**Kick-off memo: NEMA 23 stepper motor for a printer's Z axis**

A consumer brand of desktop 3D printers needs a stepper motor to lift the bed of its large machine, and to sell as a spare. We build it under contract, 50,000 a year. This is a mid-priced printer: cost matters a lot, but a lost step ruins a print that has run for a day.

**What it must do**
- Turn 1.8 degrees a full step. The printer counts steps and has no encoder.
- Run from the printer's two-phase bipolar driver: 24 V, 2 A a phase.
- Hold 0.7 N m with both phases on. Give 0.55 N m up to 500 rpm and 0.3 N m at 1,000 rpm.
- Carry 70 N across the middle of the projecting shaft and 15 N along it, either way.
- Stand at full current without limit in 40 °C air, within insulation class B (130 °C).

**What it must fit**
- NEMA 23 face: four M5 screws on a 47.14 mm square and a 38.1 mm pilot, 1.6 mm high. The screws' cap heads or nuts sit on the motor's side of the flange.
- Coupling: 8 mm shaft, 28 mm beyond the mounting face, for a parallel key 3 x 3 x 14 mm.
- At most 46 mm behind the mounting face, within a 57.2 mm square. On one side the cable's stiff exit may stand out 16 mm.
- Cable to a socket 0.85 m away, with a four-way JST XH plug wired black, green (phase A), blue, red (phase B).

**Other limits**
- At most 600 g without the cable.
- IP30.
- A tug on the cable must not reach the electrical joints.

Processes and suppliers are open. The motor is replaced whole, not repaired in the field.

**Design reasoning**

## What the brief asks of the rotor

At 200 steps a turn and four steps a cycle, the magnetic pattern must repeat 50 times round the rotor. With a 32 mm rotor, 0.7 N m is 0.7 / 0.016 = 44 N at its surface. That takes a strong field across a very small gap, so much of the design is about holding that gap.

| Choice | Option | At the brief's limits | Result |
|---|---|---|---|
| Rotor | Ring magnet with 50 pole pairs | Poles 1.0 mm wide at 32 mm diameter, too fine to magnetise strongly | Rejected |
| | Toothed iron, no magnet | Reversing the current changes nothing, so two phases cannot set the direction | Rejected |
| | Toothed iron cores on an axial magnet | One simple magnet serves 50 teeth | **Chosen** |
| Rotor diameter | 36 mm | Winding depth falls from 5.0 to 3.0 mm: five wires instead of nine | Rejected |
| | 32 mm | 36 turns a pole | **Chosen** |
| Centring of caps | By the tie screws | 2.9 mm holes on 2.5 mm screws: 0.2 mm of play | Rotor would rub |
| | By spigots in the stator bore | 0.01 mm of radial play | **Chosen** |

## Teeth, poles and copper

The stator has eight poles at 45°, each with six teeth at the rotor's 7.2° pitch. Since 45 / 7.2 = 6.25, each pole stands a quarter pitch off its neighbour. That quarter pitch is the 1.8° step. The poles belong in turn to phases A and B. The two rotor cores stand half a pitch apart, so north and south cores pull together.

Each pole carries 36 turns of 0.5 mm wire. A mean turn is about 72 mm, so four coils in series hold 10.4 m and measure 0.0172 x 10.4 / 0.196 = 0.91 Ω. Two phases at 2 A lose 2 x 4 x 0.91 = 7.3 W when cold. At 100 °C copper resists 1.31 times as much, which makes 9.6 W.

For 0.7 N m, each pole needs an alternating magnet flux of 0.7 / (1.41 x 50 x 2 A x 144 turns) = 34 µWb. Over a pole of 6.5 x 22 mm that is 0.24 T, which is moderate for this steel. At 1,000 rpm the same flux induces about 26 V, above the supply, so torque must fall there. I estimate 0.3 N m is left.

The body comes to 41.5 mm: rear cap 10, stack 22, front cap 9.5. The 4.5 mm below the limit is a reserve. Eight more sheets (a ninth would pass the limit in a stack 0.25 mm over height) could add up to 18% of torque, at the cost of new screws, slot liners, shaft and cores.

## Keeping 0.05 mm of air

The stator bore is honed to 32.1 mm after stacking, and the rotor is ground to 32 mm as it turns on its journals. Each cap's spigot and bearing pocket are turned in one chucking. The possible offset is:

- spigot in bore: 0.01 mm
- bearing in pocket: 0.005 mm
- rotor run-out of 0.01 mm: 0.005 mm
- shaft bending between the bearings: about 0.002 mm

That makes 0.022 mm out of 0.05 mm, at nominal sizes and without the play inside the bearings.

## Shaft and bearings

Two 608ZZ bearings stand 30 mm apart, centre to centre. The 70 N acts 19.3 mm beyond the front one, which carries 70 x 49.3 / 30 = 115 N; the rear one carries 45 N. A 608 has a dynamic load rating of over 3 kN. The bending moment of 1,350 N mm gives 27 MPa in the 8 mm shaft, and the 7.6 mm grinding undercut sees the same. Even tripled for its sharp corners, that is 81 MPa, against a fatigue strength of about 240 MPa for 303. The key's flank carries 0.7 / 0.004 = 175 N over 11 x 1.2 mm, or 13 MPa.

A wave washer behind the rear bearing gives 0.5 mm x 60 N/mm = 30 N of preload. A push of 15 N is below that, so the rotor stays put; a pull goes straight into the front cap. A shim, picked for each motor, corrects for the height of stack and rotor.

The shaft is austenitic stainless steel. A magnetic shaft would short-circuit the magnet between the cores.

## Pieces at 50,000 a year

| Piece | Count | Material | Process, and what it asks |
|---|---|---|---|
| Front, rear cap | 1 each | Aluminium A380 | Die-cast with draft and 0.4 mm stock; seats turned |
| Stator sheets | 43 + 1 end | Electrical steel M400-50A, 0.5 mm | Progressive die; half-sheared pegs join them |
| Rotor sheets | 32 + 2 end | Same | Same; end sheets chamfered to enter the bore |
| Shaft | 1 | Stainless 303 | Turned, keyway milled, ground |
| Spacer | 2 | Brass C260 | Blanked from strip |
| Slot liner | 2 | PA6-GF30 | Injection-moulded, one mould for both ends |
| Coil | 8 | Enamelled copper | Needle-wound in place |
| Junction board | 1 | FR4, 1 mm | Etched, drilled, routed |
| Insulating film | 1 | PET, 0.2 mm | Die-cut, self-adhesive |
| Strain relief | 1 | TPE | Moulded onto the cable |

Bought: bearings, NdFeB ring, wave washer, shim, 16 terminal pins, four M2.5 x 35 tie screws, PVC-jacketed cable with cores insulated in cross-linked polyethylene, plug and contacts.

The coils are wound in place because each pole's shoe is wider than the pole, so a finished coil cannot slip over it.

## Clamping and mounting

Tightened to 0.4 N m, each tie screw pulls about 0.4 / (0.2 x 0.0025) = 800 N, or 240 MPa in an 8.8 screw. Heads and spring washers are 2.3 mm high in pockets 2.5 mm deep, so the mounting face stays clear. The body's corner reliefs leave 4.47 mm round each mounting hole's axis. That takes an M5 cap head, or a nut with a flat toward the corner, but no washer.

## From coil to plug

Coil ends wrap on pins in the rear liner. A ring-shaped board joins four coils into each phase and takes the cable's four cores. The cores are moulded into the strain relief, whose collar catches behind the rear cap's wall, so that a tug stops there. Film separates the joints from the cap's floor.

## Assembly and service

1. Stack, paint and hone the stator; fit liners and pins; wind; solder on the board with its cable.
2. Press both cores up to the shaft's collar with the magnet between them; grind; add spacers and bearings.
3. Lay film, washer and shim in the rear cap, then seat the stator.
4. Lower the rotor on a mandrel through the rear cap's 12 mm opening. It is not yet magnetised, so it does not snatch at the bore.
5. Fit the front cap and screws, magnetise the closed motor and test it.

The motor is replaced as a unit.

## Check against the brief

| Target | Verdict |
|---|---|
| 1.8° step | Met: 50 teeth x 4 = 200. Whether the lift ever loses a step depends on the bed's weight and acceleration, which the buyer must give |
| 24 V, 2 A a phase | Met: 0.91 Ω drops 1.8 V cold, 2.4 V at 100 °C; contacts are rated 3 A |
| 0.7 N m holding | To be tested |
| 0.55 N m to 500 rpm, 0.3 N m at 1,000 | To be tested; the second has no margin, and needs the winding's inductance worked out first. If it falls short, the motor needs fewer turns on a longer stack |
| 70 N and 15 N on the shaft | Strength met: 81 MPa at the notch, of about 240; preload 30 N. That the loaded rotor stays clear of the bore at the worst tolerances has to be worked out, then tested |
| Class B in 40 °C air | Winding and cable cores to be tested, at the hot loss of 9.6 W; about 60 K rise estimated, so 100 °C in the winding. That is 25 K below the rating of the cable's cores |
| NEMA 23 face, shaft, key | Met: 5.2 mm holes on 47.14 mm, pilot 38.1 x 1.6 mm, shaft 8 x 28 mm, keyway 3 x 14 mm |
| 46 mm long, 57.2 mm square | Met: 41.5 and 56.4 mm |
| Cable exit 16 mm | Met: 14.5 mm |
| Cable reach 0.85 m, XH plug | Met: about 1 m |
| 600 g | About 520 g estimated; to be weighed |
| IP30 | Met: no way in for a 2.5 mm wire, as both shaft openings end at shielded bearings and the strain relief fills the cable's notch |
| Tug on the cable | At the motor, to be tested. At the plug, missed: the crimps take the pull, so the buyer must be asked for a cable clamp beside the socket |
| 50,000 a year | Not shown: 250 working days ask for 200 motors a day, and the cycle times of winding, honing and grinding are still to be set against that |
| Cost | Not costed; piece and tooling prices are needed before release |

Weak spots: without current only about 0.03 N m, an estimate, holds the shaft, so the lift must not run back by itself. A bed that sinks when the power fails can trap a hand, and the motor alone misses this need: before release the printer needs a self-locking lift screw, tested unpowered under the heaviest print. Its lead has to be worked out with the buyer from the bed's weight and speed, as a fine thread may slow the lift; the model doesn't have this screw. The cable's PVC jacket ends outside the motor, but its cores lie below the coils, at up to 40 + 60 = 100 °C by my estimate. PVC is rated for 105 °C at most and would leave them 5 K, so they are insulated in cross-linked polyethylene rated for 125 °C, which costs more and leaves 25 K. Before release the heat test must show that cores and jacket stay below their ratings, and the tug test must show that the strain relief holds on them. The small air gap makes honing and grinding unavoidable, which I accept.

design.py (build123d, millimetres) builds the pieces and their assembly, and ends with product, the parts list, where each made piece names the folder of its shop programs. Its other words: bodies: what moves as one, the first standing still; joins: how the copies of a body hold; joints: a tree, each at 0 in the pose drawn; flexible: thin and springy; cables: drawn only; order: each copy with the way it comes from, and how far; show: about six seconds of the product at work; stands: false if it is held, hung or bolted down; mounted: what a wall, door or bench holds; part_of: the larger machine; in_place: wound, tied or threaded where it sits; yearly: how many are made in a year; spec: the ratings, loads, sizes and flows of such a product; drives: what moves each axis; tools: tool points with their payload. Part 1 of 2:

FILE: design.py
"""NEMA 23 two-phase hybrid stepper motor, 1.8 degrees a step, standing on its rear face."""

import math
from functools import cache

from build123d import *


# Body
FRAME = 56.4
CORNER_AT = 18.8  # from the axis to the walls of the corner reliefs
CORNER_HOLLOW_R = 5.5  # clears an M5 cap head or nut behind the flange
CORNER_LOBE_R = 2
REAR_CAP_H = 10
STACK_H = 22
FRONT_CAP_H = 9.5

# NEMA 23 mounting face
FLANGE_T = 4.8
FLANGE_CORNER_R = 4
MOUNT_PITCH = 47.14
MOUNT_HOLE_D, MOUNT_CORE_D = 5.2, 4.9  # for M5; cored, then drilled true to the pilot
PILOT_D = 38.1
PILOT_H = 1.6
PILOT_CHAMFER = 0.4
PILOT_GROOVE_W, PILOT_GROOVE_DEPTH = 1, 0.2  # as wide as the smallest end mill
SHAFT_HOLE_D = 12

# Tie screws, M2.5 pan head with a captive spring washer to JIS B 1188, tightened to 0.4 N m
TIE_X, TIE_Y = 32, 51
TIE_D, TIE_PITCH = 2.5, 0.45
TIE_L = 35
TIE_HEAD_D, TIE_HEAD_H = 4.5, 1.7
TIE_WASHER_D, TIE_WASHER_T = 4.6, 0.6
TIE_HOLE_D, TIE_CORE_D = 2.9, 3.3  # the front cap's cored hole widens toward the stack
TAPPED_DEPTH, TAP_DRILL_DEPTH = 7.2, 8.3  # in the rear cap
HEAD_POCKET_W = 6.8
HEAD_POCKET_DEPTH = 2.5
HEAD_POCKET_LIP_R = 1.6

# Die castings
STOCK = 0.4  # on faces that are turned
DRAFT_OUT, DRAFT_IN = 1.5, 3
EDGE_R = 1
FLOOR_R = 0.8
NOSE_R = 0.4  # left by the lathe tool in inside corners
LEAD_IN = 0.3
ROOM_APOTHEM = 25.7  # octagonal room for the coil ends
ROOM_CORNER_R = 3
FRONT_ROOM_DEPTH = 6.4
POST_ROOM_D, POST_ROOM_DEPTH = 41.2, 7.4  # deeper under the pilot, for the front liner's posts
REAR_FLOOR_T = 2
SPIGOT_H = 0.8  # enters the stator's bore
SPIGOT_RUN_OUT = 0.5
INNER_RING_ROOM_D, INNER_RING_ROOM_H = 18, 1.2

# Magnetic circuit
# The dies gauge the strip and stack to height, with a sheet more or less: the stator to 22 +-0.25, each core to 8.5 +0 / -0.5
SHEET_T = 0.5
ROTOR_D = 32
AIR_GAP = 0.05
ROTOR_TEETH = 50
POLES = 8
POLE_TEETH = 6
TOOTH_GAP_W = 1.15  # leaves teeth of 0.42 of the pitch
TOOTH_GAP_DEPTH = 0.7
POLE_W = 6.5
SHOE_BACK = 18  # leaves a neck of 1.9 that feeds the outer teeth
SHOE_TIP_T = 1.5
SHOE_FLAT_W = 10.4
YOKE_AT = 25.2
SLOT_MOUTH_W = 1.7
SLOT_CORNER_R = 0.5
PEG_D, PEG_H, PEG_GRIP = 1.5, 0.25, 0.02  # half-sheared interlocks
CORE_SHEETS = 17
CORE_BORE_D = 9
CORE_HOLE_D = 2.5  # for the pins in the press's anvil and ram, which set the cores half a pitch apart
CORE_HOLE_R = 10.5
MAGNET_D, MAGNET_T, MAGNET_BORE_D = 30, 2, 10.6  # thickness +0 / -0.1, so that the shaft's collar takes the press

# Shaft
SHAFT_D = 8
SHAFT_OUT = 28
SHAFT_CHAMFER = 0.4
KEYWAY_W, KEYWAY_L = 3, 14  # for a parallel key DIN 6885 A 3 x 3 x 14
KEYWAY_DEPTH = 1.8
KEYWAY_FROM_TIP = 1.5
KEYWAY_ANGLE = -113
OUTPUT_D = SHAFT_D - 0.01  # within 0 / -0.013; the front bearing slides over it
JOURNAL_D = SHAFT_D + 0.005  # k5, for 608 bearings
CORE_SEAT_D = CORE_BORE_D + 0.03  # before it is knurled for the cores' press fit
COLLAR_D = MAGNET_BORE_D - 0.1  # stops both cores and centres the magnet
UNDERCUT_D, UNDERCUT_W = 7.6, 1.5  # run-out for the grinding wheel
CENTRE_HOLE_D = 2.5

# Bearings 608ZZ and their preload
BEARING_D, BEARING_W = 22, 7
INNER_RING_D, BALL_D = 12.5, 4
POCKET_D = BEARING_D + 0.01  # H7
SPACER_D, SPACER_BORE_D, SPACER_L = 12.4, 8.1, 2
SHIM_D, SHIM_BORE_D, SHIM_T = 21.8, 16, 0.3  # DIN 988, 22 d12; picked from 0.1 to 1, in one ring or two, to leave the wave washer its fitted height
WAVE_D, WAVE_BORE_D, WAVE_T, WAVES = 21.5, 16, 0.25, 3
WAVE_FREE_H, WAVE_FITTED_H = 1.1, 0.6  # 30 N at 60 N/mm
ROTOR_END_GAP = 0.9  # to the rear spigot; 0.35 is left with the thinnest shim and the washer pushed flat

# Slot liners and winding
LINER_T = 1
LINER_PLAY = 0.1
LINER_DRAFT = 0.5
LINER_SLEEVE_L = 10.7  # the two never meet, even in a short stack
LINER_WALL_H = 4.4
LINER_MOUTH_W = 2.4
WIRE_D, ENAMEL_T, WIRE_PITCH = 0.5, 0.015, 0.55
LAYERS, LANES = 5, 8

# Terminal pins for the coils' ends, and posts that lead the board onto them
PIN_D, PIN_L, PIN_GRIP, PIN_DEPTH = 0.8, 5.2, 0.06, 1.8
BOSS_D, BOSS_H = 2.3, 2.6
START_PIN_X = 17.9  # on the inner wall
FINISH_PIN_R = 25.2  # in the outer wall's corner
PIN_ROOM = 2.6  # the walls are as low as the bosses here, for the needle and the solder
WRAP_TURNS, WRAP_GAP, TAIL_R = 2, 0.4, 0.6
POST_D, POST_H = 1.5, 2.6  # 1 longer than the pins
POST_POLES = (0, 3, 6)  # uneven, so that the board fits one way only

# Junction board and film
BOARD_T = 1
BOARD_APOTHEM, BOARD_BORE_D = 25, 34.1
BOARD_NOTCH_AT, BOARD_NOTCH_W = 22.5, 14.5
PIN_HOLE_D, LEAD_HOLE_D, POST_SLOT_W = 1.1, 1, 1.7
LEAD_PAD_R = 22.4
LEAD_POLES = {"black": 4, "green": 6, "blue": 5, "red": 3}  # each lead's hole lies between two coils, beside this pole's finish pin
FILM_T, FILM_APOTHEM, FILM_BORE_D = 0.2, 24.3, 35.8

# Cable, strain relief and plug
CABLE_D, LEAD_D = 5.4, 1.3
CABLE_Z = 6.2
RELIEF_L = 14.5
RELIEF_ROOT_D, RELIEF_TIP_D = 11.2, 8.8
RIBS, RIB_PITCH, RIB_GAP, RIB_DEPTH = 6, 1.8, 0.8, 1
NOSE_D, SPINE_W = 7.8, 1.6
NOTCH_W, NOTCH_Z, NOTCH_R = 8, 2.6, 1.5
BAY_AT, BAY_L, BAY_W, BAY_FLOOR_T = 27, 4, 15.4, 1.2  # takes the relief's collar behind the wall
RELIEF_GROOVE_W, RELIEF_COLLAR_T, RELIEF_COLLAR_W = 1.6, 1.4, 13
RELIEF_FOOT_T, RELIEF_FOOT_TOP = 2.4, 5.4  # the collar is thicker below the liner's wall
RELIEF_SQUEEZE = 0.2
JACKET_GRIP = 8  # the jacket ends this far inside the relief; from there the cores are moulded in
LAY_R, ROW_PITCH, ROW_Z = 1.27, 1.7, 3.7  # the cores leave the collar in one row, below the board
ROW = {"black": (15, 1.5), "green": (105, -0.5), "blue": (195, -1.5), "red": (285, 0.5)}  # angle in the jacket, place in the row
PLUG_PITCH, PLUG_WAYS = 2.5, 4  # JST XH
PLUG_L, PLUG_W, PLUG_T, PLUG_FLANGE_W = 7.75, 10.7, 4.1, 12.3
CONTACT_L, CONTACT_W, CONTACT_H, CONTACT_T = 6.2, 1.9, 2.4, 0.2
PLUG_AT, PLUG_TILT = (-26, 86, 27), (58, 10, -2)

# Sizes that follow
TOOTH_PITCH = 360 / ROTOR_TEETH
POLE_PITCH = 360 / POLES
HALF_POLE = math.radians(POLE_PITCH / 2)
BORE_D = ROTOR_D + 2 * AIR_GAP
SPIGOT_D = BORE_D - 0.02
STACK_SHEETS = round(STACK_H / SHEET_T)
CORE_L = CORE_SHEETS * SHEET_T
ROTOR_L = 2 * CORE_L + MAGNET_T
STACK_TOP = REAR_CAP_H + STACK_H
MID_Z = REAR_CAP_H + STACK_H / 2
FACE_Z = STACK_TOP + FRONT_CAP_H
ROTOR_Z = REAR_CAP_H + SPIGOT_H + ROTOR_END_GAP
REAR_BEARING_Z = ROTOR_Z - SPACER_L - BEARING_W
FRONT_BEARING_Z = ROTOR_Z + ROTOR_L + SPACER_L
REAR_SEAT_Z = REAR_BEARING_Z - SHIM_T - WAVE_FITTED_H
FRONT_SEAT_DEPTH = FRONT_BEARING_Z + BEARING_W - STACK_TOP
SKIRT_H = FRONT_CAP_H - FLANGE_T
SHAFT_L = FACE_Z + SHAFT_OUT - REAR_BEARING_Z
SEAT_FROM = BEARING_W + SPACER_L
SEAT_TO = SEAT_FROM + ROTOR_L
COLLAR_FROM, COLLAR_TO = SEAT_FROM + CORE_L, SEAT_TO - CORE_L
JOURNAL_TO = SEAT_TO + SPACER_L + BEARING_W + 0.5
KEYWAY_Z = SHAFT_L - KEYWAY_FROM_TIP - KEYWAY_L / 2
LINED = LINER_PLAY + LINER_T
BOARD_Z = REAR_CAP_H - LINER_WALL_H - BOARD_T
PIN_Z = REAR_CAP_H - BOSS_H + PIN_DEPTH - PIN_L
WRAP_R = (PIN_D + WIRE_PITCH) / 2
START_PIN_Y = POLE_W / 2 + LINED + WIRE_PITCH / 2 - WRAP_R  # the first layer's leg runs straight onto its wrap
RELIEF_END = RELIEF_GROOVE_W + RELIEF_FOOT_T
TIE_SPOTS = [(x * TIE_X / 2, y * TIE_Y / 2) for x, y in ((1, 1), (-1, 1), (-1, -1), (1, -1))]
STATOR_PEG_SPOTS = [(y, x) for x, y in TIE_SPOTS]
CONTACT_YS = [PLUG_PITCH * ((PLUG_WAYS - 1) / 2 - k) for k in range(PLUG_WAYS)]
ON_FLOOR = (Align.CENTER, Align.CENTER, Align.MIN)


def polar(r, angle):
    return r * math.cos(math.radians(angle)), r * math.sin(math.radians(angle))


def turned(point, angle):
    return polar(math.hypot(*point), math.degrees(math.atan2(point[1], point[0])) + angle)


def rise(run, angle):
    return run * math.tan(math.radians(angle))


def drafted_down(outline, z, depth, angle):
    """An outline, extruded down from z and narrowing by the draft angle."""
    with BuildPart() as prism:
        with BuildSketch(Plane.XY.offset(z)):
            add(outline)
        extrude(amount=-depth)
        draft([f for f in prism.faces() if abs(f.normal_at().Z) < 0.1], Plane.XY.offset(z), -angle)
    return prism.part


ROTOR_PEG_SPOTS = [polar(CORE_HOLE_R, 45 + 90 * k) for k in range(4)]
ROTOR_HOLE_SPOTS = [polar(CORE_HOLE_R, a) for a in (0, 180)]
POLE_ANGLES = [POLE_PITCH * k for k in range(POLES)]
COIL_PINS = [(START_PIN_X, START_PIN_Y), polar(FINISH_PIN_R, -POLE_PITCH / 2)]  # start and finish of the coil on +x
PIN_SPOTS = [turned(p, a) for a in POLE_ANGLES for p in COIL_PINS]
POST_SPOTS = [turned((START_PIN_X, -START_PIN_Y), POLE_ANGLES[k]) for k in POST_POLES]
LEAD_SPOTS = {colour: polar(LEAD_PAD_R, POLE_ANGLES[k] - POLE_PITCH / 2) for colour, k in LEAD_POLES.items()}
STATOR_GAP_ANGLES = [a + TOOTH_PITCH * (k - POLE_TEETH / 2) for a in POLE_ANGLES for k in range(1, POLE_TEETH)]
ROTOR_GAP_ANGLES = [TOOTH_PITCH * k for k in range(ROTOR_TEETH)]


# Outlines, as corners (x, y, radius), shared by the pieces and their punches


def rounded_outline(corners):
    with BuildSketch() as outline:
        Polygon(*[c[:2] for c in corners], align=None)
        for x, y, r in corners:
            if r:
                fillet(outline.vertices().sort_by_distance((x, y, 0))[0], r)
    return outline.sketch


def body_corners():
    """The square with its four corner reliefs."""
    quarter = [((FRAME / 2, CORNER_AT), CORNER_LOBE_R), ((CORNER_AT, CORNER_AT), CORNER_HOLLOW_R), ((CORNER_AT, FRAME / 2), CORNER_LOBE_R)]
    return [(*turned(p, 90 * k), r) for k in range(4) for p, r in quarter]


def octagon_corners(apothem, r):
    return [(*polar(apothem / math.cos(HALF_POLE), a + POLE_PITCH / 2), r) for a in POLE_ANGLES]


def mirrored_about_slot(half):
    """Corners beside the pole on +x, and their mirror images beside the next pole."""
    return half + [(*turned((x, -y), POLE_PITCH), r) for x, y, r in reversed(half)]


def slot_corners():
    """One winding slot with its mouth, which runs out into the bore."""
    mouth = [(*turned((r, -SLOT_MOUTH_W / 2), POLE_PITCH / 2), 0.3) for r in (BORE_D / 2 - 1, BORE_D / 2 + SHOE_TIP_T)]
    walls = [(SHOE_BACK, SHOE_FLAT_W / 2), (SHOE_BACK, POLE_W / 2), (YOKE_AT, POLE_W / 2)]
    corners = mirrored_about_slot(mouth + [(*p, SLOT_CORNER_R) for p in walls])
    corners.insert(5, octagon_corners(YOKE_AT, SLOT_CORNER_R)[0])
    return corners


def lined_slot_corners(inset, r):
    """The same slot, shut at its mouth and smaller all round by inset."""
    back, side, yoke = SHOE_BACK + inset, POLE_W / 2 + inset, YOKE_AT - inset
    corners = mirrored_about_slot([(back, side, r), (yoke, side, r)])
    corners.insert(2, octagon_corners(yoke, r)[0])
    return [octagon_corners(back, 0)[0]] + corners


def notched_corners(apothem, r):
    """The octagon of board and film, with its notch for the strain relief."""
    corners = octagon_corners(apothem, r)
    notch = [(-apothem, BOARD_NOTCH_W / 2, 0.5), (-BOARD_NOTCH_AT, BOARD_NOTCH_W / 2, 1)]
    corners[4:4] = notch + [(x, -y, r) for x, y, r in reversed(notch)]
    return corners


# End caps. Each is its raw casting less what the lathe and the drill take.


def bearing_boss(depth):
    """Raw boss, from the floor of a cap's room at z = 0 to the spigot's end, with stock to face that end."""
    height = depth + SPIGOT_H
    with BuildPart() as boss:
        tip_r = SPIGOT_D / 2 + STOCK
        Cone(tip_r + rise(height, DRAFT_IN), tip_r - rise(STOCK, DRAFT_IN), height + STOCK, align=ON_FLOOR)
    return boss.part


def coil_room(outline, depth):
    """The ring-shaped room round the boss. The stack's face is z = 0, and the room lies below it."""
    with BuildPart() as room:
        add(drafted_down(outline, STOCK, depth + STOCK, DRAFT_IN))
        with Locations((0, 0, -depth)):
            add(bearing_boss(depth), mode=Mode.SUBTRACT)
        fillet(room.edges().group_by(Axis.Z)[0], FLOOR_R)
    return room.part


def cored_pocket(depth):
    """Raw bearing pocket, below the stack's face at z = 0."""
    mouth_r = POCKET_D / 2 - STOCK + 0.1
    with BuildPart() as pocket:
        with Locations((0, 0, STOCK - depth)):
            height = depth + SPIGOT_H
            Cone(mouth_r - rise(height, DRAFT_IN), mouth_r, height, align=ON_FLOOR)
        fillet(pocket.edges().group_by(Axis.Z)[0], FLOOR_R)
    return pocket.part


def seat_cuts(depth):
    """What is turned off a cap's inner side in one chucking: stack face at z = 0, spigot, and bearing pocket."""
    spigot, pocket, clear = SPIGOT_D / 2, POCKET_D / 2, SPIGOT_H + 2
    section = [(0, -depth, 0), (pocket, -depth, NOSE_R / 2), (pocket, SPIGOT_H - LEAD_IN, 0), (pocket + LEAD_IN, SPIGOT_H, 0),
               (spigot - LEAD_IN, SPIGOT_H, 0), (spigot, SPIGOT_H - LEAD_IN, 0), (spigot, -SPIGOT_RUN_OUT, NOSE_R),
               (spigot + 2, -SPIGOT_RUN_OUT, 0), (spigot + 2, 0, 0), (FRAME, 0, 0), (FRAME, clear, 0), (0, clear, 0)]
    with BuildPart() as cuts:
        with BuildSketch(Plane.XZ):
            add(rounded_outline(section))
        revolve(axis=Axis.Z)
    return cuts.part


def head_pocket():
    """Pocket for a tie screw's head, open toward +x, about the screw's axis."""
    half = HEAD_POCKET_W / 2 + rise(STOCK, DRAFT_IN)
    mouth = (FRAME - TIE_Y) / 2 + 0.3
    with BuildSketch() as pocket:
        Circle(half)
        Rectangle(mouth, 2 * half, align=(Align.MIN, Align.CENTER))
        with Locations((mouth, 0)):
            Rectangle(2, 4 * half, align=(Align.MIN, Align.CENTER))
        fillet([v for v in pocket.vertices() if abs(v.X - mouth) < 0.01 and abs(v.Y) < 1.5 * half], HEAD_POCKET_LIP_R)
    return drafted_down(pocket.sketch, FRONT_CAP_H + STOCK, HEAD_POCKET_DEPTH + STOCK, DRAFT_IN)


@cache
def front_cap_outside():
    """What the fixed die half forms: flange, pilot, head pockets and mounting holes."""
    top = FRONT_CAP_H + STOCK
    with BuildPart() as cap:
        with BuildSketch(Plane.XY.offset(SKIRT_H)):
            RectangleRounded(FRAME, FRAME, FLANGE_CORNER_R)
        extrude(amount=top - SKIRT_H, taper=DRAFT_OUT)
        fillet(cap.edges().group_by(Axis.Z)[-1], EDGE_R)
        with BuildSketch(Plane.XY.offset(top)):
            Circle(PILOT_D / 2 + STOCK)
        extrude(amount=PILOT_H - STOCK, taper=DRAFT_IN)
        with Locations(*[Location((x, y), math.copysign(90, y)) for x, y in TIE_SPOTS]):
            add(head_pocket(), mode=Mode.SUBTRACT)
        with Locations((0, 0, SKIRT_H)), GridLocations(MOUNT_PITCH, MOUNT_PITCH, 2, 2):
            Cone(MOUNT_CORE_D / 2, MOUNT_CORE_D / 2 + rise(top - SKIRT_H, DRAFT_IN), top - SKIRT_H, align=ON_FLOOR, mode=Mode.SUBTRACT)
    return cap.part


@cache
def front_cap_casting():
    """The stack's face is z = 0, and the dies part under the flange."""
    upside_down = Rot(180, 0, 0)
    seat_z = FRONT_CAP_H - HEAD_POCKET_DEPTH
    with BuildSketch() as post_room:
        Circle(POST_ROOM_D / 2)
    with BuildPart() as cap:
        add(front_cap_outside())
        add(drafted_down(rounded_outline(body_corners()), SKIRT_H, SKIRT_H + STOCK, DRAFT_OUT))
        with Locations((0, 0, FRONT_ROOM_DEPTH)):
            add(upside_down * bearing_boss(FRONT_ROOM_DEPTH))
        add(upside_down * coil_room(rounded_outline(octagon_corners(ROOM_APOTHEM, ROOM_CORNER_R)), FRONT_ROOM_DEPTH), mode=Mode.SUBTRACT)
        add(upside_down * coil_room(post_room.sketch, POST_ROOM_DEPTH), mode=Mode.SUBTRACT)
        add(upside_down * cored_pocket(FRONT_SEAT_DEPTH), mode=Mode.SUBTRACT)
        for d, height in ((INNER_RING_ROOM_D, INNER_RING_ROOM_H), (SHAFT_HOLE_D + 0.4, FRONT_CAP_H + PILOT_H - FRONT_SEAT_DEPTH)):
            with BuildSketch(Plane.XY.offset(FRONT_SEAT_DEPTH - STOCK)):
                Circle(d / 2)
            extrude(amount=height + STOCK, taper=DRAFT_IN, mode=Mode.SUBTRACT)
        with Locations(*[(x, y, -STOCK) for x, y in TIE_SPOTS]):
            Cone(TIE_CORE_D / 2, TIE_HOLE_D / 2, seat_z + STOCK, align=ON_FLOOR, mode=Mode.SUBTRACT)
    return cap.part


def make_front_cap():
    pilot, top = PILOT_D / 2, FRONT_CAP_H + PILOT_H
    with BuildPart() as cap:
        add(front_cap_casting())
        add(Rot(180, 0, 0) * seat_cuts(FRONT_SEAT_DEPTH), mode=Mode.SUBTRACT)
        # Mounting face and pilot, turned bright after painting
        with BuildSketch(Plane.XZ):
            add(rounded_outline([(pilot, FRONT_CAP_H, 0), (FRAME, FRONT_CAP_H, 0), (FRAME, top + 1, 0),
                                 (pilot - PILOT_CHAMFER - 1, top + 1, 0), (pilot, top - PILOT_CHAMFER, 0)]))
        revolve(axis=Axis.Z, mode=Mode.SUBTRACT)
        # Groove at the pilot's root, so that the face seats flat
        with BuildSketch(Plane.XY.offset(FRONT_CAP_H)):
            Circle(pilot + PILOT_GROOVE_W)
            Circle(pilot, mode=Mode.SUBTRACT)
        extrude(amount=-PILOT_GROOVE_DEPTH, mode=Mode.SUBTRACT)
        with Locations((0, 0, FRONT_CAP_H)), GridLocations(MOUNT_PITCH, MOUNT_PITCH, 2, 2):
            Hole(MOUNT_HOLE_D / 2)
    return cap.part


def notch_section(squeeze=0.0):
    """The U in the rear cap's wall that takes the strain relief, about the cable's axis."""
    floor, top = NOTCH_Z - CABLE_Z - squeeze, REAR_CAP_H - CABLE_Z + (squeeze or STOCK)
    half = [(NOTCH_W / 2 + squeeze + rise(z, DRAFT_IN), z, r) for z, r in ((floor, NOTCH_R + squeeze), (top, 0))]
    return rounded_outline(half + [(-y, z, r) for y, z, r in reversed(half)])


def collar_bay():
    """Pocket behind the notch, in which the relief's collar catches at both sides and below."""
    with BuildSketch() as outline:
        with Locations((BAY_L / 2 - BAY_AT, 0)):
            RectangleRounded(BAY_L, BAY_W, NOTCH_R)
    with BuildPart() as bay:
        add(drafted_down(outline.sketch, REAR_CAP_H + STOCK, REAR_CAP_H + STOCK - BAY_FLOOR_T, DRAFT_IN))
        fillet(bay.edges().group_by(Axis.Z)[0], FLOOR_R)
    return bay.part


@cache
def rear_cap_outside():
    with BuildPart() as cap:
        add(drafted_down(rounded_outline(body_corners()), REAR_CAP_H + STOCK, REAR_CAP_H + STOCK, DRAFT_OUT))
        fillet(cap.edges().group_by(Axis.Z)[0], EDGE_R / 2)
    return cap.part


@cache
def rear_cap_casting():
    """The rear face is z = 0, and the dies part at the stack's face."""
    depth, raw_seat = REAR_CAP_H - REAR_FLOOR_T, REAR_SEAT_Z + STOCK
    with BuildPart() as cap:
        add(rear_cap_outside())
        with Locations((0, 0, REAR_FLOOR_T)):
            add(bearing_boss(depth))
        with Locations((0, 0, REAR_CAP_H)):
            add(coil_room(rounded_outline(octagon_corners(ROOM_APOTHEM, ROOM_CORNER_R)), depth), mode=Mode.SUBTRACT)
            add(cored_pocket(REAR_CAP_H - REAR_SEAT_Z), mode=Mode.SUBTRACT)
        add(collar_bay(), mode=Mode.SUBTRACT)
        # Opening behind the shaft, for the mandrel that guides the rotor in
        Cone(SHAFT_HOLE_D / 2, SHAFT_HOLE_D / 2 + rise(raw_seat, 2 * DRAFT_IN), raw_seat, align=ON_FLOOR, mode=Mode.SUBTRACT)
        with BuildSketch(Plane.YZ.offset(-FRAME / 2 - 1)):
            with Locations((0, CABLE_Z)):
                add(notch_section())
        extrude(amount=1 + RELIEF_END, mode=Mode.SUBTRACT)
    return cap.part


def make_rear_cap():
    with BuildPart() as cap:
        add(rear_cap_casting())
        with Locations((0, 0, REAR_CAP_H)):
            add(seat_cuts(REAR_CAP_H - REAR_SEAT_Z), mode=Mode.SUBTRACT)
        with Locations(*[(x, y, REAR_CAP_H) for x, y in TIE_SPOTS]):
            CounterSinkHole(TIE_D / 2, TIE_D / 2 + 0.2, TAPPED_DEPTH, counter_sink_angle=90)
            Hole((TIE_D - TIE_PITCH) / 2, TAP_DRILL_DEPTH)
    return cap.part


# Laminations. Each has pits below and pegs above; the last of a stack has holes in their place.


def lamination(face, peg_spots, last):
    with BuildPart() as sheet:
        extrude(face, amount=SHEET_T)
        with Locations(*peg_spots):
            Cylinder((PEG_D - PEG_GRIP) / 2, SHEET_T if last else PEG_H, align=ON_FLOOR, mode=Mode.SUBTRACT)
        if not last:
            with Locations(*[(x, y, SHEET_T) for x, y in peg_spots]):
                Cylinder(PEG_D / 2, PEG_H, align=ON_FLOOR)
    return sheet.part


def tooth_gap_ends(diameter, way):
    """Radii of the centres of a tooth gap's round ends; way is 1 into the stator and -1 into the rotor."""
    return diameter / 2 + way * (TOOTH_GAP_DEPTH - TOOTH_GAP_W / 2), diameter / 2 - way * TOOTH_GAP_W / 2


def tooth_gaps(diameter, way, angles):
    root, mouth = tooth_gap_ends(diameter, way)
    with BuildSketch() as gaps:
        with Locations(*[Location(polar((root + mouth) / 2, a), a) for a in angles]):
            SlotCenterToCenter(abs(root - mouth), TOOTH_GAP_W)
    return gaps.sketch


@cache
def stator_face():
    with BuildSketch() as face:
        add(rounded_outline(body_corners()))
        Circle(BORE_D / 2, mode=Mode.SUBTRACT)
        with PolarLocations(0, POLES):
            add(rounded_outline(slot_corners()), mode=Mode.SUBTRACT)
        add(tooth_gaps(BORE_D, 1, STATOR_GAP_ANGLES), mode=Mode.SUBTRACT)
        with Locations(*TIE_SPOTS):
            Circle(TIE_HOLE_D / 2, mode=Mode.SUBTRACT)
    return face.sketch


@cache
def rotor_face():
    with BuildSketch() as face:
        Circle(ROTOR_D / 2)
        add(tooth_gaps(ROTOR_D, -1, ROTOR_GAP_ANGLES), mode=Mode.SUBTRACT)
        Circle(CORE_BORE_D / 2, mode=Mode.SUBTRACT)
        with Locations(*ROTOR_HOLE_SPOTS):
            Circle(CORE_HOLE_D / 2, mode=Mode.SUBTRACT)
    return face.sketch


def make_stator_lamination():
    return lamination(stator_face(), STATOR_PEG_SPOTS, last=False)


def make_stator_end_lamination():
    return lamination(stator_face(), STATOR_PEG_SPOTS, last=True)


def make_rotor_lamination():
    return lamination(rotor_face(), ROTOR_PEG_SPOTS, last=False)


def make_rotor_end_lamination():
    """The outermost sheet of each core; its chamfer leads the rotor into the stator's bore."""
    rim = ROTOR_D / 2
    with BuildPart() as sheet:
        add(lamination(rotor_face(), ROTOR_PEG_SPOTS, last=True))
        with BuildSketch(Plane.XZ):
            Polygon((rim - LEAD_IN, SHEET_T), (rim + LEAD_IN, SHEET_T - 2 * LEAD_IN), (rim + LEAD_IN, SHEET_T), align=None)
        revolve(axis=Axis.Z, mode=Mode.SUBTRACT)
    return sheet.part


# Shaft and what sits on it


def make_shaft():
    """The rear end is z = 0, and the keyway faces +x."""
    c, journal, seat, neck, output = SHAFT_CHAMFER, JOURNAL_D / 2, CORE_SEAT_D / 2, UNDERCUT_D / 2, OUTPUT_D / 2
    with BuildPart() as shaft:
        with BuildSketch(Plane.XZ):
            Polygon((0, CENTRE_HOLE_D / 2 / rise(1, 30)), (CENTRE_HOLE_D / 2, 0), (journal - c, 0), (journal, c),
                    (journal, SEAT_FROM - UNDERCUT_W), (neck, SEAT_FROM - UNDERCUT_W), (neck, SEAT_FROM),
                    (seat - LEAD_IN / 2, SEAT_FROM), (seat, SEAT_FROM + LEAD_IN),
                    (seat, COLLAR_FROM), (COLLAR_D / 2, COLLAR_FROM), (COLLAR_D / 2, COLLAR_TO), (seat, COLLAR_TO),
                    (seat, SEAT_TO - LEAD_IN), (seat - LEAD_IN / 2, SEAT_TO),
                    (neck, SEAT_TO), (neck, SEAT_TO + UNDERCUT_W), (journal, SEAT_TO + UNDERCUT_W), (journal, JOURNAL_TO),
                    (output, JOURNAL_TO), (output, SHAFT_L - c), (output - c, SHAFT_L), (0, SHAFT_L), align=None)
        revolve(axis=Axis.Z)
        with BuildSketch(Plane.YZ.offset(SHAFT_D / 2 - KEYWAY_DEPTH)):
            with Locations((0, KEYWAY_Z)):
                SlotOverall(KEYWAY_L, KEYWAY_W, rotation=90)
        extrude(amount=SHAFT_D, mode=Mode.SUBTRACT)
    return shaft.part


def ring(d, bore_d, length, edge=0.0):
    with BuildPart() as part:
        with BuildSketch():
            Circle(d / 2)
            Circle(bore_d / 2, mode=Mode.SUBTRACT)
        extrude(amount=length)
        if edge:
            chamfer(part.edges().filter_by(GeomType.CIRCLE), edge)
    return part.part


def make_spacer():
    return ring(SPACER_D, SPACER_BORE_D, SPACER_L)


def make_magnet():
    return ring(MAGNET_D, MAGNET_BORE_D, MAGNET_T, edge=0.2)


def make_shim():
    return ring(SHIM_D, SHIM_BORE_D, SHIM_T)


def ball_track(ball_d):
    with BuildPart() as track:
        with Locations((0, 0, BEARING_W / 2)):
            Torus((SHAFT_D + BEARING_D) / 4, ball_d / 2)
    return track.part


def make_bearing_inner_ring():
    with BuildPart() as inner:
        add(ring(INNER_RING_D, SHAFT_D, BEARING_W, edge=0.3))
        add(ball_track(BALL_D + 0.04), mode=Mode.SUBTRACT)
    return inner.part


def make_bearing_outer_ring():
    with BuildPart() as outer:
        add(ring(BEARING_D, INNER_RING_D + 0.1, BEARING_W))
        chamfer(outer.edges().filter_by(GeomType.CIRCLE).group_by(SortBy.RADIUS)[-1], 0.3)
        with Locations((0, 0, 0), (0, 0, BEARING_W)):
            Cylinder(BEARING_D / 2 - 1.4, 0.6, mode=Mode.SUBTRACT)
        add(ball_track(BALL_D))
    return outer.part


def make_wave_washer():
    """At its free height; fitted, it is pressed between the pocket's floor and the shim."""
    swing = (WAVE_FREE_H - WAVE_T) / 2
    with BuildPart() as washer:
        rims = [Edge.make_spline([(*polar(d / 2, a), swing * (1 - math.cos(math.radians(WAVES * a)))) for a in range(0, 360, 10)], periodic=True)
                for d in (WAVE_BORE_D, WAVE_D)]
        add(Solid.extrude(Face.make_surface_from_curves(*rims), (0, 0, WAVE_T)))
    return washer.part


def make_tie_screw():
    """With its captive spring washer, pressed flat; the head's underside is z = 0."""
    shank, head = TIE_D / 2, TIE_HEAD_D / 2
    with BuildPart() as screw:
        with BuildSketch(Plane.XZ):
            add(rounded_outline([(0, -TIE_L, 0), (shank - 0.3, -TIE_L, 0), (shank, 0.3 - TIE_L, 0), (shank, 0, 0), (head, 0, 0),
                                 (head, TIE_HEAD_H - 0.3, 0.7), (head / 3, TIE_HEAD_H, 0), (0, TIE_HEAD_H, 0)]))
        revolve(axis=Axis.Z)
        # Cross recess
        for plane in (Plane.XZ, Plane.YZ):
            with BuildSketch(plane):
                Polygon((-0.4, 0.4), (0.4, 0.4), (1.5, TIE_HEAD_H + 0.1), (-1.5, TIE_HEAD_H + 0.1), align=None)
            extrude(amount=0.3, both=True, mode=Mode.SUBTRACT)
        with Locations((0, 0, -TIE_WASHER_T)):
            add(ring(TIE_WASHER_D, TIE_D - TIE_PITCH, TIE_WASHER_T, edge=0.15))
            with Locations((shank + 0.1, 0)):
                Box(TIE_D, 0.3, TIE_WASHER_T, align=(Align.MIN, Align.CENTER, Align.MIN), mode=Mode.SUBTRACT)  # its split
    return screw.part


# Winding


def make_slot_liner():
    """One of two from the same mould; only the rear one gets pins. It lies on the stack's face at z = 0, with its sleeves down in the slots."""
    back = SHOE_BACK + LINER_PLAY
    with BuildPart() as sleeve:
        for inset, r, angle, mode in ((LINER_PLAY, SLOT_CORNER_R, LINER_DRAFT, Mode.ADD), (LINED, WIRE_D / 2, -LINER_DRAFT, Mode.SUBTRACT)):
            add(drafted_down(rounded_outline(lined_slot_corners(inset, r)).rotate(Axis.Z, -POLE_PITCH / 2), 0, LINER_SLEEVE_L, angle), mode=mode)
    with BuildPart() as liner:
        # Walls that keep the coil ends off the cap and out of the bore
        for inner, r in ((YOKE_AT - LINED, SLOT_CORNER_R), (back, 0)):
            with BuildSketch():
                add(rounded_outline(octagon_corners(inner + LINER_T, r)))
            extrude(amount=LINER_WALL_H, taper=LINER_DRAFT)
            mouth = rounded_outline(octagon_corners(inner + rise(LINER_WALL_H, LINER_DRAFT), r))
            add(drafted_down(mouth, LINER_WALL_H, LINER_WALL_H, LINER_DRAFT), mode=Mode.SUBTRACT)
        # Saddles over the poles
        with BuildSketch(*[Plane.YZ.rotated((0, 0, a)).offset(back + LINER_T / 2) for a in POLE_ANGLES]) as saddle:
            Rectangle(POLE_W + 2 * LINED, LINER_T, align=(Align.CENTER, Align.MIN))
            fillet(saddle.vertices().group_by(Axis.Y)[-1], 0.9 * LINER_T)
        extrude(amount=YOKE_AT - SHOE_BACK - LINED - LINER_PLAY)
        with PolarLocations(0, POLES, POLE_PITCH / 2):
            add(sleeve.part)
        # Mouths for the winding needle
        with BuildSketch(*[Plane.YZ.rotated((0, 0, a + POLE_PITCH / 2)).offset(BORE_D / 2) for a in POLE_ANGLES]):
            half = [(LINER_MOUTH_W / 2 + rise(abs(z), 2 * LINER_DRAFT), z) for z in (-LINER_SLEEVE_L - 1, 0, LINER_WALL_H + 1)]
            Polygon(*half, *[(-y, z) for y, z in reversed(half)], align=None)
        extrude(amount=5, mode=Mode.SUBTRACT)
        # The walls are lowered round the terminal pins
        for angle, start, length, middle in ((0, BORE_D / 2, 3.5, START_PIN_Y + 1), (POLE_PITCH / 2, FINISH_PIN_R - 2, 5, 0)):
            with BuildSketch(*[Plane.YZ.rotated((0, 0, a + angle)).offset(start) for a in POLE_ANGLES]):
                half = [(PIN_ROOM + rise(z - BOSS_H, DRAFT_IN), z) for z in (BOSS_H, LINER_WALL_H + 1)]
                Polygon(*[(y - middle, z) for y, z in half], *[(-y - middle, z) for y, z in reversed(half)], align=None)
            extrude(amount=length, mode=Mode.SUBTRACT)
        # Bosses for the pins and posts for the board; the rear liner lies upside down
        pins, posts = [[(x, -y) for x, y in spots] for spots in (PIN_SPOTS, POST_SPOTS)]
        for spots, height in ((pins, BOSS_H), (posts, LINER_WALL_H)):
            with Locations(*spots):
                Cone(BOSS_D / 2, BOSS_D / 2 - rise(height, LINER_DRAFT), height, align=ON_FLOOR)
        with Locations(*[(x, y, BOSS_H) for x, y in pins]):
            CounterSinkHole((PIN_D - PIN_GRIP) / 2, PIN_D / 2 + 0.1, PIN_DEPTH, counter_sink_angle=90)
        with Locations(*[(x, y, LINER_WALL_H) for x, y in posts]):
            Cylinder(POST_D / 2, POST_H, align=ON_FLOOR)
        chamfer(liner.edges().group_by(Axis.Z)[-1], LEAD_IN)
    return liner.part


def make_terminal_pin():
    with BuildPart() as pin:
        Cylinder(PIN_D / 2, PIN_L, align=ON_FLOOR)
        chamfer(pin.edges().filter_by(GeomType.CIRCLE), PIN_D / 4)
    return pin.part


def tail(leg, pin):
    """The bends that lead a coil's leg, which runs down at (x, y), over to its terminal pin and round it."""
    down = Vector(0, 0, -1)
    corner, centre = [Vector(*p, -STACK_H / 2 - BOSS_H - WRAP_GAP) for p in (leg, pin)]
    way = (centre - corner).normalized().rotate(Axis.Z, -math.degrees(math.asin(WRAP_R / (centre - corner).length)))
    bends = [(corner - down * TAIL_R, corner + way * TAIL_R, down, way)]
    for _ in range(4 * WRAP_TURNS):
        onward, lower = way.cross(down), centre + down * WIRE_PITCH / 4
        bends.append((centre - onward * WRAP_R, lower + way * WRAP_R, way, onward))
        way, centre = onward, lower
    return bends


def winding():
    """One coil's wire round the pole on +x, from pin to pin, as quarter bends (entry, exit, way in, way out) with straights between.
    z = 0 is the stack's middle. The wire changes lane over the front end, and climbs a layer under the rear end. Lane 0 holds only the starting leg."""
    first_lane = (SHOE_BACK + YOKE_AT - LANES * WIRE_PITCH) / 2
    ways = [Vector(0, 0, 1), Vector(0, -1, 0), Vector(0, 0, -1), Vector(0, 1, 0)]

    def bend(k, lanes, layer, climb=0):
        side, end = ((1, 1), (-1, 1), (-1, -1), (1, -1))[k]
        r, way_in, way_out = LINER_T + (layer + 0.5) * WIRE_PITCH, ways[k], ways[(k + 1) % 4]
        y, z = side * (POLE_W / 2 + LINER_PLAY + r + climb * WIRE_PITCH), end * (STACK_H / 2 + r)
        first, last = [Vector(first_lane + lane * WIRE_PITCH, y, z) for lane in lanes]
        return first - way_in * r, last + way_out * r, way_in, way_out

    bends = []
    for layer in range(LAYERS):
        lanes = list(range(1 if layer else 0, LANES + 1))[::-1 if layer % 2 else 1]
        for a, b in zip(lanes, lanes[1:]):
            bends += [bend(0, (a, (a + b) / 2), layer), bend(1, ((a + b) / 2, b), layer), bend(2, (b, b), layer), bend(3, (b, b), layer, climb=b == lanes[-1])]
    start, finish = [tail((leg.X, leg.Y), pin) for leg, pin in zip((bends[0][0], bends[-2][0]), COIL_PINS)]
    return [(leave, entry, -way_out, -way_in) for entry, leave, way_in, way_out in reversed(start)] + bends[:-2] + finish


def make_coil():
    """36 turns of solderable enamelled wire, needle-wound on the lined pole; both ends are wrapped on their pins."""
    bends = winding()
    handle = 4 * (math.sqrt(2) - 1) / 3  # of a Bezier curve that is a quarter circle
    start = here = bends[0][0]
    with BuildPart() as coil:
        with BuildLine() as wire:
            for entry, leave, way_in, way_out in bends:
                across = leave - entry
                if (entry - here).length > 1e-6:
                    Line(here, entry)
                if abs(across.dot(way_in.cross(way_out))) < 1e-6:
                    TangentArc(entry, leave, tangent=way_in)
                else:
                    reach = handle * across.dot(way_in)
                    Bezier(entry, entry + way_in * reach, leave - way_out * reach, leave)
                here = leave
        with BuildSketch(Plane(start, z_dir=bends[0][2])):
            Circle(WIRE_D / 2 + ENAMEL_T)
        sweep(path=wire.wire())
    return coil.part


def board_outline():
    """With the slots in its bore that take the liner's posts."""
    with BuildSketch() as outline:
        add(rounded_outline(notched_corners(BOARD_APOTHEM, 2)))
        Circle(BOARD_BORE_D / 2, mode=Mode.SUBTRACT)
        with Locations(*[Location(p, math.degrees(math.atan2(p[1], p[0]))) for p in POST_SPOTS]):
            SlotCenterPoint((-POST_SLOT_W, 0), (0, 0), POST_SLOT_W, mode=Mode.SUBTRACT)
    return outline.sketch


def make_junction_board():
    with BuildPart() as board:
        with BuildSketch():
            add(board_outline())
            for d, spots in ((PIN_HOLE_D, PIN_SPOTS), (LEAD_HOLE_D, LEAD_SPOTS.values())):
                with Locations(*spots):
                    Circle(d / 2, mode=Mode.SUBTRACT)
        extrude(amount=BOARD_T)
    return board.part


def make_insulating_film():
    with BuildPart() as film:
        with BuildSketch():
            add(rounded_outline(notched_corners(FILM_APOTHEM, ROOM_CORNER_R)))
            Circle(FILM_BORE_D / 2, mode=Mode.SUBTRACT)
        extrude(amount=FILM_T)
    return film.part


# Cable set


def core_way(colour):
    """Start, middle and end of a core's S-bend in the strain relief, from the jacket's end to the collar's face."""
    angle, place = ROW[colour]
    start, end = Vector(JACKET_GRIP - RELIEF_L, *polar(LAY_R, angle)), Vector(RELIEF_END - 1, place * ROW_PITCH, ROW_Z - CABLE_Z)
    return start, (start + end) / 2, end


def cable_end(reach):
    """The stripped end of the cable as it lies in the relief's mould, out to reach on both sides."""
    with BuildPart() as cable:
        with BuildSketch(Plane.YZ.offset(JACKET_GRIP - RELIEF_L)):
            Circle(CABLE_D / 2)
        extrude(amount=RELIEF_L - JACKET_GRIP - reach)
        for colour in ROW:
            start, middle, end = core_way(colour)
            with BuildLine() as way:
                first = TangentArc(start, middle, tangent=(1, 0, 0))
                TangentArc(middle, end, tangent=first % 1)
                Line(end, (reach, end.Y, end.Z))
            with BuildSketch(Plane(start, z_dir=(1, 0, 0))):
                Circle(LEAD_D / 2)
            sweep(path=way.wire())
    return cable.part


@cache
def strain_relief_outside():
    """The cable runs along x; the shoulder at x = 0 bears on the motor's side."""
    radius = lambda x: (RELIEF_ROOT_D + (RELIEF_ROOT_D - RELIEF_TIP_D) * x / RELIEF_L) / 2
    section = [(0, 0, 0), (0, radius(0), 0)]
    for k in range(RIBS, 0, -1):
        x = -RELIEF_L + k * RIB_PITCH
        floor, crest = radius(x) - RIB_DEPTH, radius(x - RIB_GAP) if k > 1 else NOSE_D / 2
        section += [(x + 0.1, radius(x), 0.3), (x, floor, 0), (x - RIB_GAP + 0.1, floor, 0), (x - RIB_GAP, crest, 0.3)]
    section += [(-RELIEF_L + 0.1, NOSE_D / 2, 0.3), (-RELIEF_L, 0, 0)]
    bottom, widest, top = BAY_FLOOR_T + 0.1 - CABLE_Z, ROW_Z - CABLE_Z, REAR_CAP_H + RELIEF_SQUEEZE - CABLE_Z
    with BuildPart() as collar:
        for length, height in ((RELIEF_COLLAR_T, top), (RELIEF_FOOT_T, RELIEF_FOOT_TOP - CABLE_Z)):
            with BuildSketch(Plane.YZ.offset(RELIEF_GROOVE_W)):
                half = [(RELIEF_COLLAR_W / 2 - rise(abs(z - widest), DRAFT_IN), z) for z in (bottom, widest, height)]
                Polygon(*half, *[(-y, z) for y, z in reversed(half)], align=None)
            extrude(amount=length)
        fillet(collar.edges().group_by(Axis.Z)[0].sort_by(Axis.X)[0], FLOOR_R)
    with BuildPart() as relief:
        with BuildSketch():
            add(rounded_outline(section))
        revolve(axis=Axis.X)
        # Spines that tie the ribs together, above and below
        with BuildSketch(Plane.XZ):
            half = [(x, radius(x) - 0.2) for x in (-RELIEF_L + RIB_PITCH + 0.5, -1)]
            Polygon(*half, *[(x, -z) for x, z in reversed(half)], align=None)
        extrude(amount=SPINE_W / 2, both=True)
        # Neck, squeezed between notch and stack, and the collar behind it
        with BuildSketch(Plane.YZ):
            add(notch_section(RELIEF_SQUEEZE))
        extrude(amount=RELIEF_GROOVE_W)
        add(collar.part)
    return relief.part


def make_strain_relief():
    """Moulded onto the jacket and onto the four cores, so that a pull on the cable ends here."""
    with BuildPart() as relief:
        add(strain_relief_outside())
        add(cable_end(RELIEF_L + 1), mode=Mode.SUBTRACT)
    return relief.part


def make_plug_housing():
    """JST XHP-4. The leads enter at x = 0, and the header's pins at the far end."""
    from_back = (Align.MIN, Align.CENTER, Align.CENTER)
    with BuildPart() as plug:
        Box(PLUG_L, PLUG_W, PLUG_T, align=from_back)
        chamfer(plug.edges().group_by(Axis.X)[-1], 0.3)
        with Locations((0, 0, 0.4)):
            Box(0.9, PLUG_FLANGE_W, PLUG_T + 0.8, align=from_back)
        with Locations(*[(1.5, y, -PLUG_T / 2) for y in (CONTACT_YS[0], CONTACT_YS[-1])]):
            Box(PLUG_L - 2, 0.9, 1.4, align=from_back)  # keys
        for y in CONTACT_YS:
            with Locations((0, y, 0)):
                Box(PLUG_L - 0.75, CONTACT_W + 0.05, CONTACT_H + 0.05, align=from_back, mode=Mode.SUBTRACT)
                Box(PLUG_L, 0.9, 0.9, align=from_back, mode=Mode.SUBTRACT)
            with Locations((4, y, PLUG_T / 2)):
                Box(2.6, 1.1, PLUG_T / 2, align=from_back, mode=Mode.SUBTRACT)  # window for the contact's lance
    return plug.part


def make_crimp_contact():
    """JST SXH, in the housing's coordinates: a channel with crimp wings, cheeks for the pin, and a lance in its back."""
    t, top, start = CONTACT_T, CONTACT_H / 2, 0.7
    with BuildPart() as contact:
        with BuildSketch(Plane.YZ.offset(start)):
            Rectangle(CONTACT_W, CONTACT_H)
            with Locations((0, -t)):
                Rectangle(CONTACT_W - 2 * t, CONTACT_H, mode=Mode.SUBTRACT)
        extrude(amount=CONTACT_L)
        with Locations((3.2, 0, -0.5)):
            Box(0.8, CONTACT_W, CONTACT_H, mode=Mode.SUBTRACT)
        with Locations((5, 0, top)):
            Box(2.4, 1, 2 * t, mode=Mode.SUBTRACT)
        with BuildSketch(Plane.XZ):
            Polygon((6.2, top), (4.05, top + 0.4), (4.05, top + 0.4 - t), (6.2, top - t), align=None)
        extrude(amount=0.4, both=True)
    return contact.part

RELIEF_AT = Vector(-FRAME / 2, 0, CABLE_Z)
PLUG_PLACE = Location(PLUG_AT, PLUG_TILT)
# Both cores are stacked outward from the magnet, half a tooth pitch apart
CORE_PLACES = [Location((0, 0, ROTOR_Z + CORE_L), (180, 0, 0)), Location((0, 0, ROTOR_Z + CORE_L + MAGNET_T), TOOTH_PITCH / 2)]

if __name__ == "__main__":
    stator_sheet, rotor_sheet, rotor_end = make_stator_lamination(), make_rotor_lamination(), make_rotor_end_lamination()
    liner, coil, spacer, screw, contact = make_slot_liner(), make_coil(), make_spacer(), make_tie_screw(), make_crimp_contact()
    inner_ring, outer_ring, pin = make_bearing_inner_ring(), make_bearing_outer_ring(), make_terminal_pin()
    assembly = Compound(children=[
        Location((0, 0, 0)) * make_rear_cap(),  # Rear cap-1
        Location((0, 0, STACK_TOP)) * make_front_cap(),  # Front cap-1
        *[Location((0, 0, REAR_CAP_H + k * SHEET_T)) * stator_sheet for k in range(STACK_SHEETS - 1)],  # Stator lamination
        Location((0, 0, STACK_TOP - SHEET_T)) * make_stator_end_lamination(),  # Stator end lamination-1
        Location((0, 0, REAR_CAP_H), (180, 0, 0)) * liner,  # Slot liner-1
        Location((0, 0, STACK_TOP)) * liner,  # Slot liner-2
        *[Location((x, y, PIN_Z)) * pin for x, y in PIN_SPOTS],  # Terminal pin
        *[Location((0, 0, MID_Z), a) * coil for a in POLE_ANGLES],  # Coil
        Location((0, 0, BOARD_Z)) * make_junction_board(),  # Junction board-1
        Location((0, 0, REAR_FLOOR_T)) * make_insulating_film(),  # Insulating film-1
        Location((0, 0, REAR_BEARING_Z), KEYWAY_ANGLE) * make_shaft(),  # Shaft-1
        *[place * Location((0, 0, k * SHEET_T)) * rotor_sheet for place in CORE_PLACES for k in range(CORE_SHEETS - 1)],  # Rotor lamination
        *[place * Location((0, 0, CORE_L - SHEET_T)) * rotor_end for place in CORE_PLACES],  # Rotor end lamination
        Location((0, 0, ROTOR_Z + CORE_L)) * make_magnet(),  # Magnet-1
        *[Location((0, 0, z)) * spacer for z in (ROTOR_Z - SPACER_L, ROTOR_Z + ROTOR_L)],  # Spacer
        *[Location((0, 0, z)) * inner_ring for z in (REAR_BEARING_Z, FRONT_BEARING_Z)],  # Bearing inner ring
        *[Location((0, 0, z)) * outer_ring for z in (REAR_BEARING_Z, FRONT_BEARING_Z)],  # Bearing outer ring
        Location((0, 0, REAR_BEARING_Z - SHIM_T)) * make_shim(),  # Shim-1
        Location((0, 0, REAR_SEAT_Z - (WAVE_FREE_H - WAVE_FITTED_H) / 2)) * make_wave_washer(),  # Wave washer-1
        *[Location((x, y, FACE_Z - HEAD_POCKET_DEPTH + TIE_WASHER_T)) * screw for x, y in TIE_SPOTS],  # Tie screw
        Location(RELIEF_AT) * make_strain_relief(),  # Strain relief-1
        PLUG_PLACE * make_plug_housing(),  # Plug housing-1
        *[PLUG_PLACE * Location((0, y, 0)) * contact for y in CONTACT_YS],  # Crimp contact
    ])


def copies(piece, count, first=1):
    return [f"{piece}-{k}" for k in range(first, first + count)]


def route(points, start, end):
    """A cable's points on the fixed link, each with its heading."""
    ways = [start, *[Vector(b) - Vector(a) for a, b in zip(points, points[2:])], end]
    return [["stator", list(Vector(p)), list(Vector(w).normalized())] for p, w in zip(points, ways)]


CABLE_POINTS = [
    (-FRAME / 2 - RELIEF_L + JACKET_GRIP, 0, CABLE_Z), (-FRAME / 2 - RELIEF_L, 0, CABLE_Z), (-55, 5, 6), (-69, 19, 4), (-79, 34, 3), (-84, 53, 3),
    (-77, 71, 3), (-65, 84, 3), (-48, 91, 3), (-23, 86, 3), (-9, 67, 3), (-11, 43, 3), (-28, 28, 3), (-49, 24, 3), (-64, 31, 3), (-76, 45, 6),
    (-77, 69, 9), (-67, 86, 9), (-49, 95, 9), (-26, 91, 9), (-9, 70, 9), (-11, 44, 9), (-28, 29, 9), (-47, 25, 9), (-62, 31, 10), (-75, 45, 12),
    (-77, 67, 15), (-66, 85, 15), (-48, 92, 15), (-25, 88, 15), (-10, 69, 15), (-11, 44, 15), (-27, 30, 15), (-46, 30, 15), (-62, 36, 16), (-72, 46, 19),
    (-74, 62, 21), (-63, 77, 21), (-45, 84, 21), (-21, 81, 21), (-7, 63, 21), (-10, 43, 21), (-25, 30, 21), (-44, 29, 22), (-60, 34, 23), (-72, 43, 26),
    (-76, 61, 27), (-67, 76, 27), (-52, 86, 27)]
JACKET_END_WAY = Vector(1, 0.35, 0).normalized()
LEAD_LAY = {"black": (0.9, 0.9), "green": (0.9, -0.9), "blue": (-0.9, -0.9), "red": (-0.9, 0.9)}  # across and up, in the jacket
# Points and headings, from the collar on, of the two leads that turn toward +y below the board
NEAR_LEAD = [((-21.35, 3.75, 3.7), (1, 1, 0)), ((-20.15, 6.6, 3.8), (0, 1, 0.05))], (-0.5, 0.85, 0.05)
FAR_LEAD = [((-20.3, 2.4, 3.3), (0.7, 0.7, -0.15)), ((-18.6, 6.4, 3), (0.1, 1, 0)), ((-15.8, 14.3, 3), (0.55, 0.85, 0))], (0.85, 0.5, 0.15)


def plug_lead(colour, y):
    """From the jacket's end to the lead's contact."""
    across, up = LEAD_LAY[colour]
    start = Vector(CABLE_POINTS[-1]) + Vector(0, 0, 1).cross(JACKET_END_WAY) * across + Vector(0, 0, up)
    at = lambda x: (PLUG_PLACE * Location((x, y, 0))).position
    way = at(1) - at(0)
    return [["stator", list(start - JACKET_END_WAY), list(JACKET_END_WAY)], *[["stator", list(at(x)), list(way)] for x in (-2, 2.2)]]


def board_lead(colour):
    """From the jacket's end, through the strain relief, and along below the board to the lead's hole."""
    x, y = LEAD_SPOTS[colour]
    flip = lambda p: Vector(p[0], math.copysign(1, y) * p[1], p[2])
    rows, last_way = NEAR_LEAD if abs(y) < LEAD_PAD_R / 2 else FAR_LEAD
    start, middle, end = [RELIEF_AT + p for p in core_way(colour)]
    ahead, chord = Vector(1, 0, 0), (end - start).normalized()
    points = [(start, ahead), (middle, chord * 2 * chord.X - ahead), (end, ahead), (end + ahead, ahead),
              *[(flip(p), flip(w)) for p, w in rows], (Vector(x, y, BOARD_Z - LEAD_D / 2), flip(last_way))]
    return [["stator", list(p), list(w.normalized())] for p, w in points]


STATOR_SHEETS = copies("Stator lamination", STACK_SHEETS - 1) + ["Stator end lamination-1"]
CORES = [copies("Rotor lamination", CORE_SHEETS - 1, 1 + k * (CORE_SHEETS - 1)) + [f"Rotor end lamination-{k + 1}"] for k in range(2)]
COILS = copies("Coil", POLES)
PINS = copies("Terminal pin", 2 * POLES)
CONTACTS = copies("Crimp contact", PLUG_WAYS)
UP, DOWN = [0, 0, 1], [0, 0, -1]


def stacking(sheets, way=UP):
    return [{"put": sheets[:1]}, *[{"put": [sheet], "from": way, "travel": 2} for sheet in sheets[1:]]]


product = {
    "name": "NEMA 23 hybrid stepper motor",
    "yearly": 50000,
    "part_of": "3D printer",
    "pieces": {
        "Rear cap": {"folder": "rear_cap", "material": "aluminium A380", "finish": "#26272a paint",
                     "threads": [{"male": False, "d": TIE_D, "pitch": TIE_PITCH, "from": [x, y, REAR_CAP_H], "to": [x, y, REAR_CAP_H - TAPPED_DEPTH]} for x, y in TIE_SPOTS]},
        "Front cap": {"folder": "front_cap", "material": "aluminium A380", "finish": "aluminium"},
        # The stack is painted outside and honed as a whole, and the sheets' faces keep their mill insulation
        "Stator lamination": {"folder": "stator_lamination", "material": "electrical steel M400-50A", "finish": "#2e2f32 paint"},
        "Stator end lamination": {"folder": "stator_end_lamination", "material": "electrical steel M400-50A", "finish": "#2e2f32 paint"},
        "Slot liner": {"folder": "slot_liner", "material": "PA6-GF30", "finish": "#ece8dc plastic"},
        "Coil": {"folder": "coil", "material": "copper", "finish": "copper", "flexible": True},
        "Junction board": {"folder": "junction_board", "material": "FR4", "finish": "green plastic"},
        "Insulating film": {"folder": "insulating_film", "material": "PET", "finish": "white plastic"},
        "Shaft": {"folder": "shaft", "material": "stainless steel 303", "finish": "stainless steel"},
        # The rotor is resin-coated and ground as a whole, on its shaft, and not sheet by sheet
        "Rotor lamination": {"folder": "rotor_lamination", "material": "electrical steel M400-50A", "finish": "steel"},
        "Rotor end lamination": {"folder": "rotor_end_lamination", "material": "electrical steel M400-50A", "finish": "steel"},
        "Spacer": {"folder": "spacer", "material": "brass C260", "finish": "brass"},
        "Strain relief": {"folder": "strain_relief", "material": "TPE", "finish": "black rubber"},
        # Fitted unmagnetised; the closed motor is magnetised by an axial pulse
        "Magnet": {"bought": f"NdFeB ring magnet N35SH {MAGNET_D} x {MAGNET_BORE_D} x {MAGNET_T}, axial", "material": "NdFeB", "finish": "nickel", "grams": 9},
        # The barbs on its pressed-in end are not drawn
        "Terminal pin": {"bought": f"barbed bobbin terminal pin {PIN_D} x {PIN_L}, tinned, 5 A", "material": "phosphor bronze", "finish": "tin", "grams": 0.02},
        "Bearing inner ring": {"bought": "BEARING 608"},
        "Bearing outer ring": {"bought": "BEARING 608"},
        "Shim": {"bought": f"shim ring DIN 988 16 x 22 x {SHIM_T}", "material": "steel", "finish": "steel"},
        "Wave washer": {"bought": f"wave spring washer for 608 bearings, {WAVE_BORE_D} x {WAVE_D} x {WAVE_T}",
                        "material": "spring steel", "finish": "blackened steel", "flexible": True},
        "Tie screw": {"bought": f"pan head screw JIS B 1188 M{TIE_D} x {TIE_L}, 8.8, cross recess, with captive spring washer and thread-locking patch",
                      "material": "steel", "finish": "zinc steel",
                      "threads": [{"male": True, "d": TIE_D, "pitch": TIE_PITCH, "from": [0, 0, -TIE_WASHER_T], "to": [0, 0, -TIE_L]}]},
        "Plug housing": {"bought": "plug housing JST XHP-4, 2.5 mm pitch", "material": "PA6", "finish": "#f7d117 plastic", "grams": 0.3},
        "Crimp contact": {"bought": "crimp contact JST SXH-001T-P0.6, 3 A", "material": "phosphor bronze", "finish": "tin", "grams": 0.06, "flexible": True},
    },
    "bodies": {
        "stator": ["Rear cap-1"],
        "rotor": ["Shaft-1", *CORES[0], *CORES[1], "Magnet-1", *copies("Spacer", 2), *copies("Bearing inner ring", 2)],
    },
    "joins": [
        # Interlocks: the die presses each sheet's pegs into the pits of the next
        *[[a, b, "press"] for stack in (STATOR_SHEETS, *CORES) for a, b in zip(stack, stack[1:])],
        *[[sheet, "Shaft-1", "press"] for sheet in CORES[0] + CORES[1]],
        ["Magnet-1", CORES[0][0], "glue"], ["Magnet-1", CORES[1][0], "glue"],
        *[[inner, "Shaft-1", "press"] for inner in copies("Bearing inner ring", 2)],
        *[[pin, "Slot liner-1", "press"] for pin in PINS],
        *[[COILS[k // 2], pin, "solder"] for k, pin in enumerate(PINS)],
        *[[pin, "Junction board-1", "solder"] for pin in PINS],
        ["Insulating film-1", "Rear cap-1", "glue"],  # by its self-adhesive back
        *[[contact, "Plug housing-1", "snap"] for contact in CONTACTS],
    ],
    "joints": [{"name": "shaft", "type": "hinge", "on": "stator", "moves": "rotor", "at": [0, 0, MID_Z], "axis": UP}],
    # Peak is the holding torque with 2 A in both phases. Rated holds to about 500 rpm at 24 V, and falls to 0.3 N m at the top speed
    "drives": [{"joint": "shaft", "by": [STATOR_SHEETS[STACK_SHEETS // 4], CORES[0][CORE_SHEETS // 2]], "rated": 0.55, "peak": 0.7, "speed": 6000, "brake": False}],
    "tools": [{"on": "Shaft-1", "at": [0, 0, FACE_Z + SHAFT_OUT], "payload_kg": 1.5}],
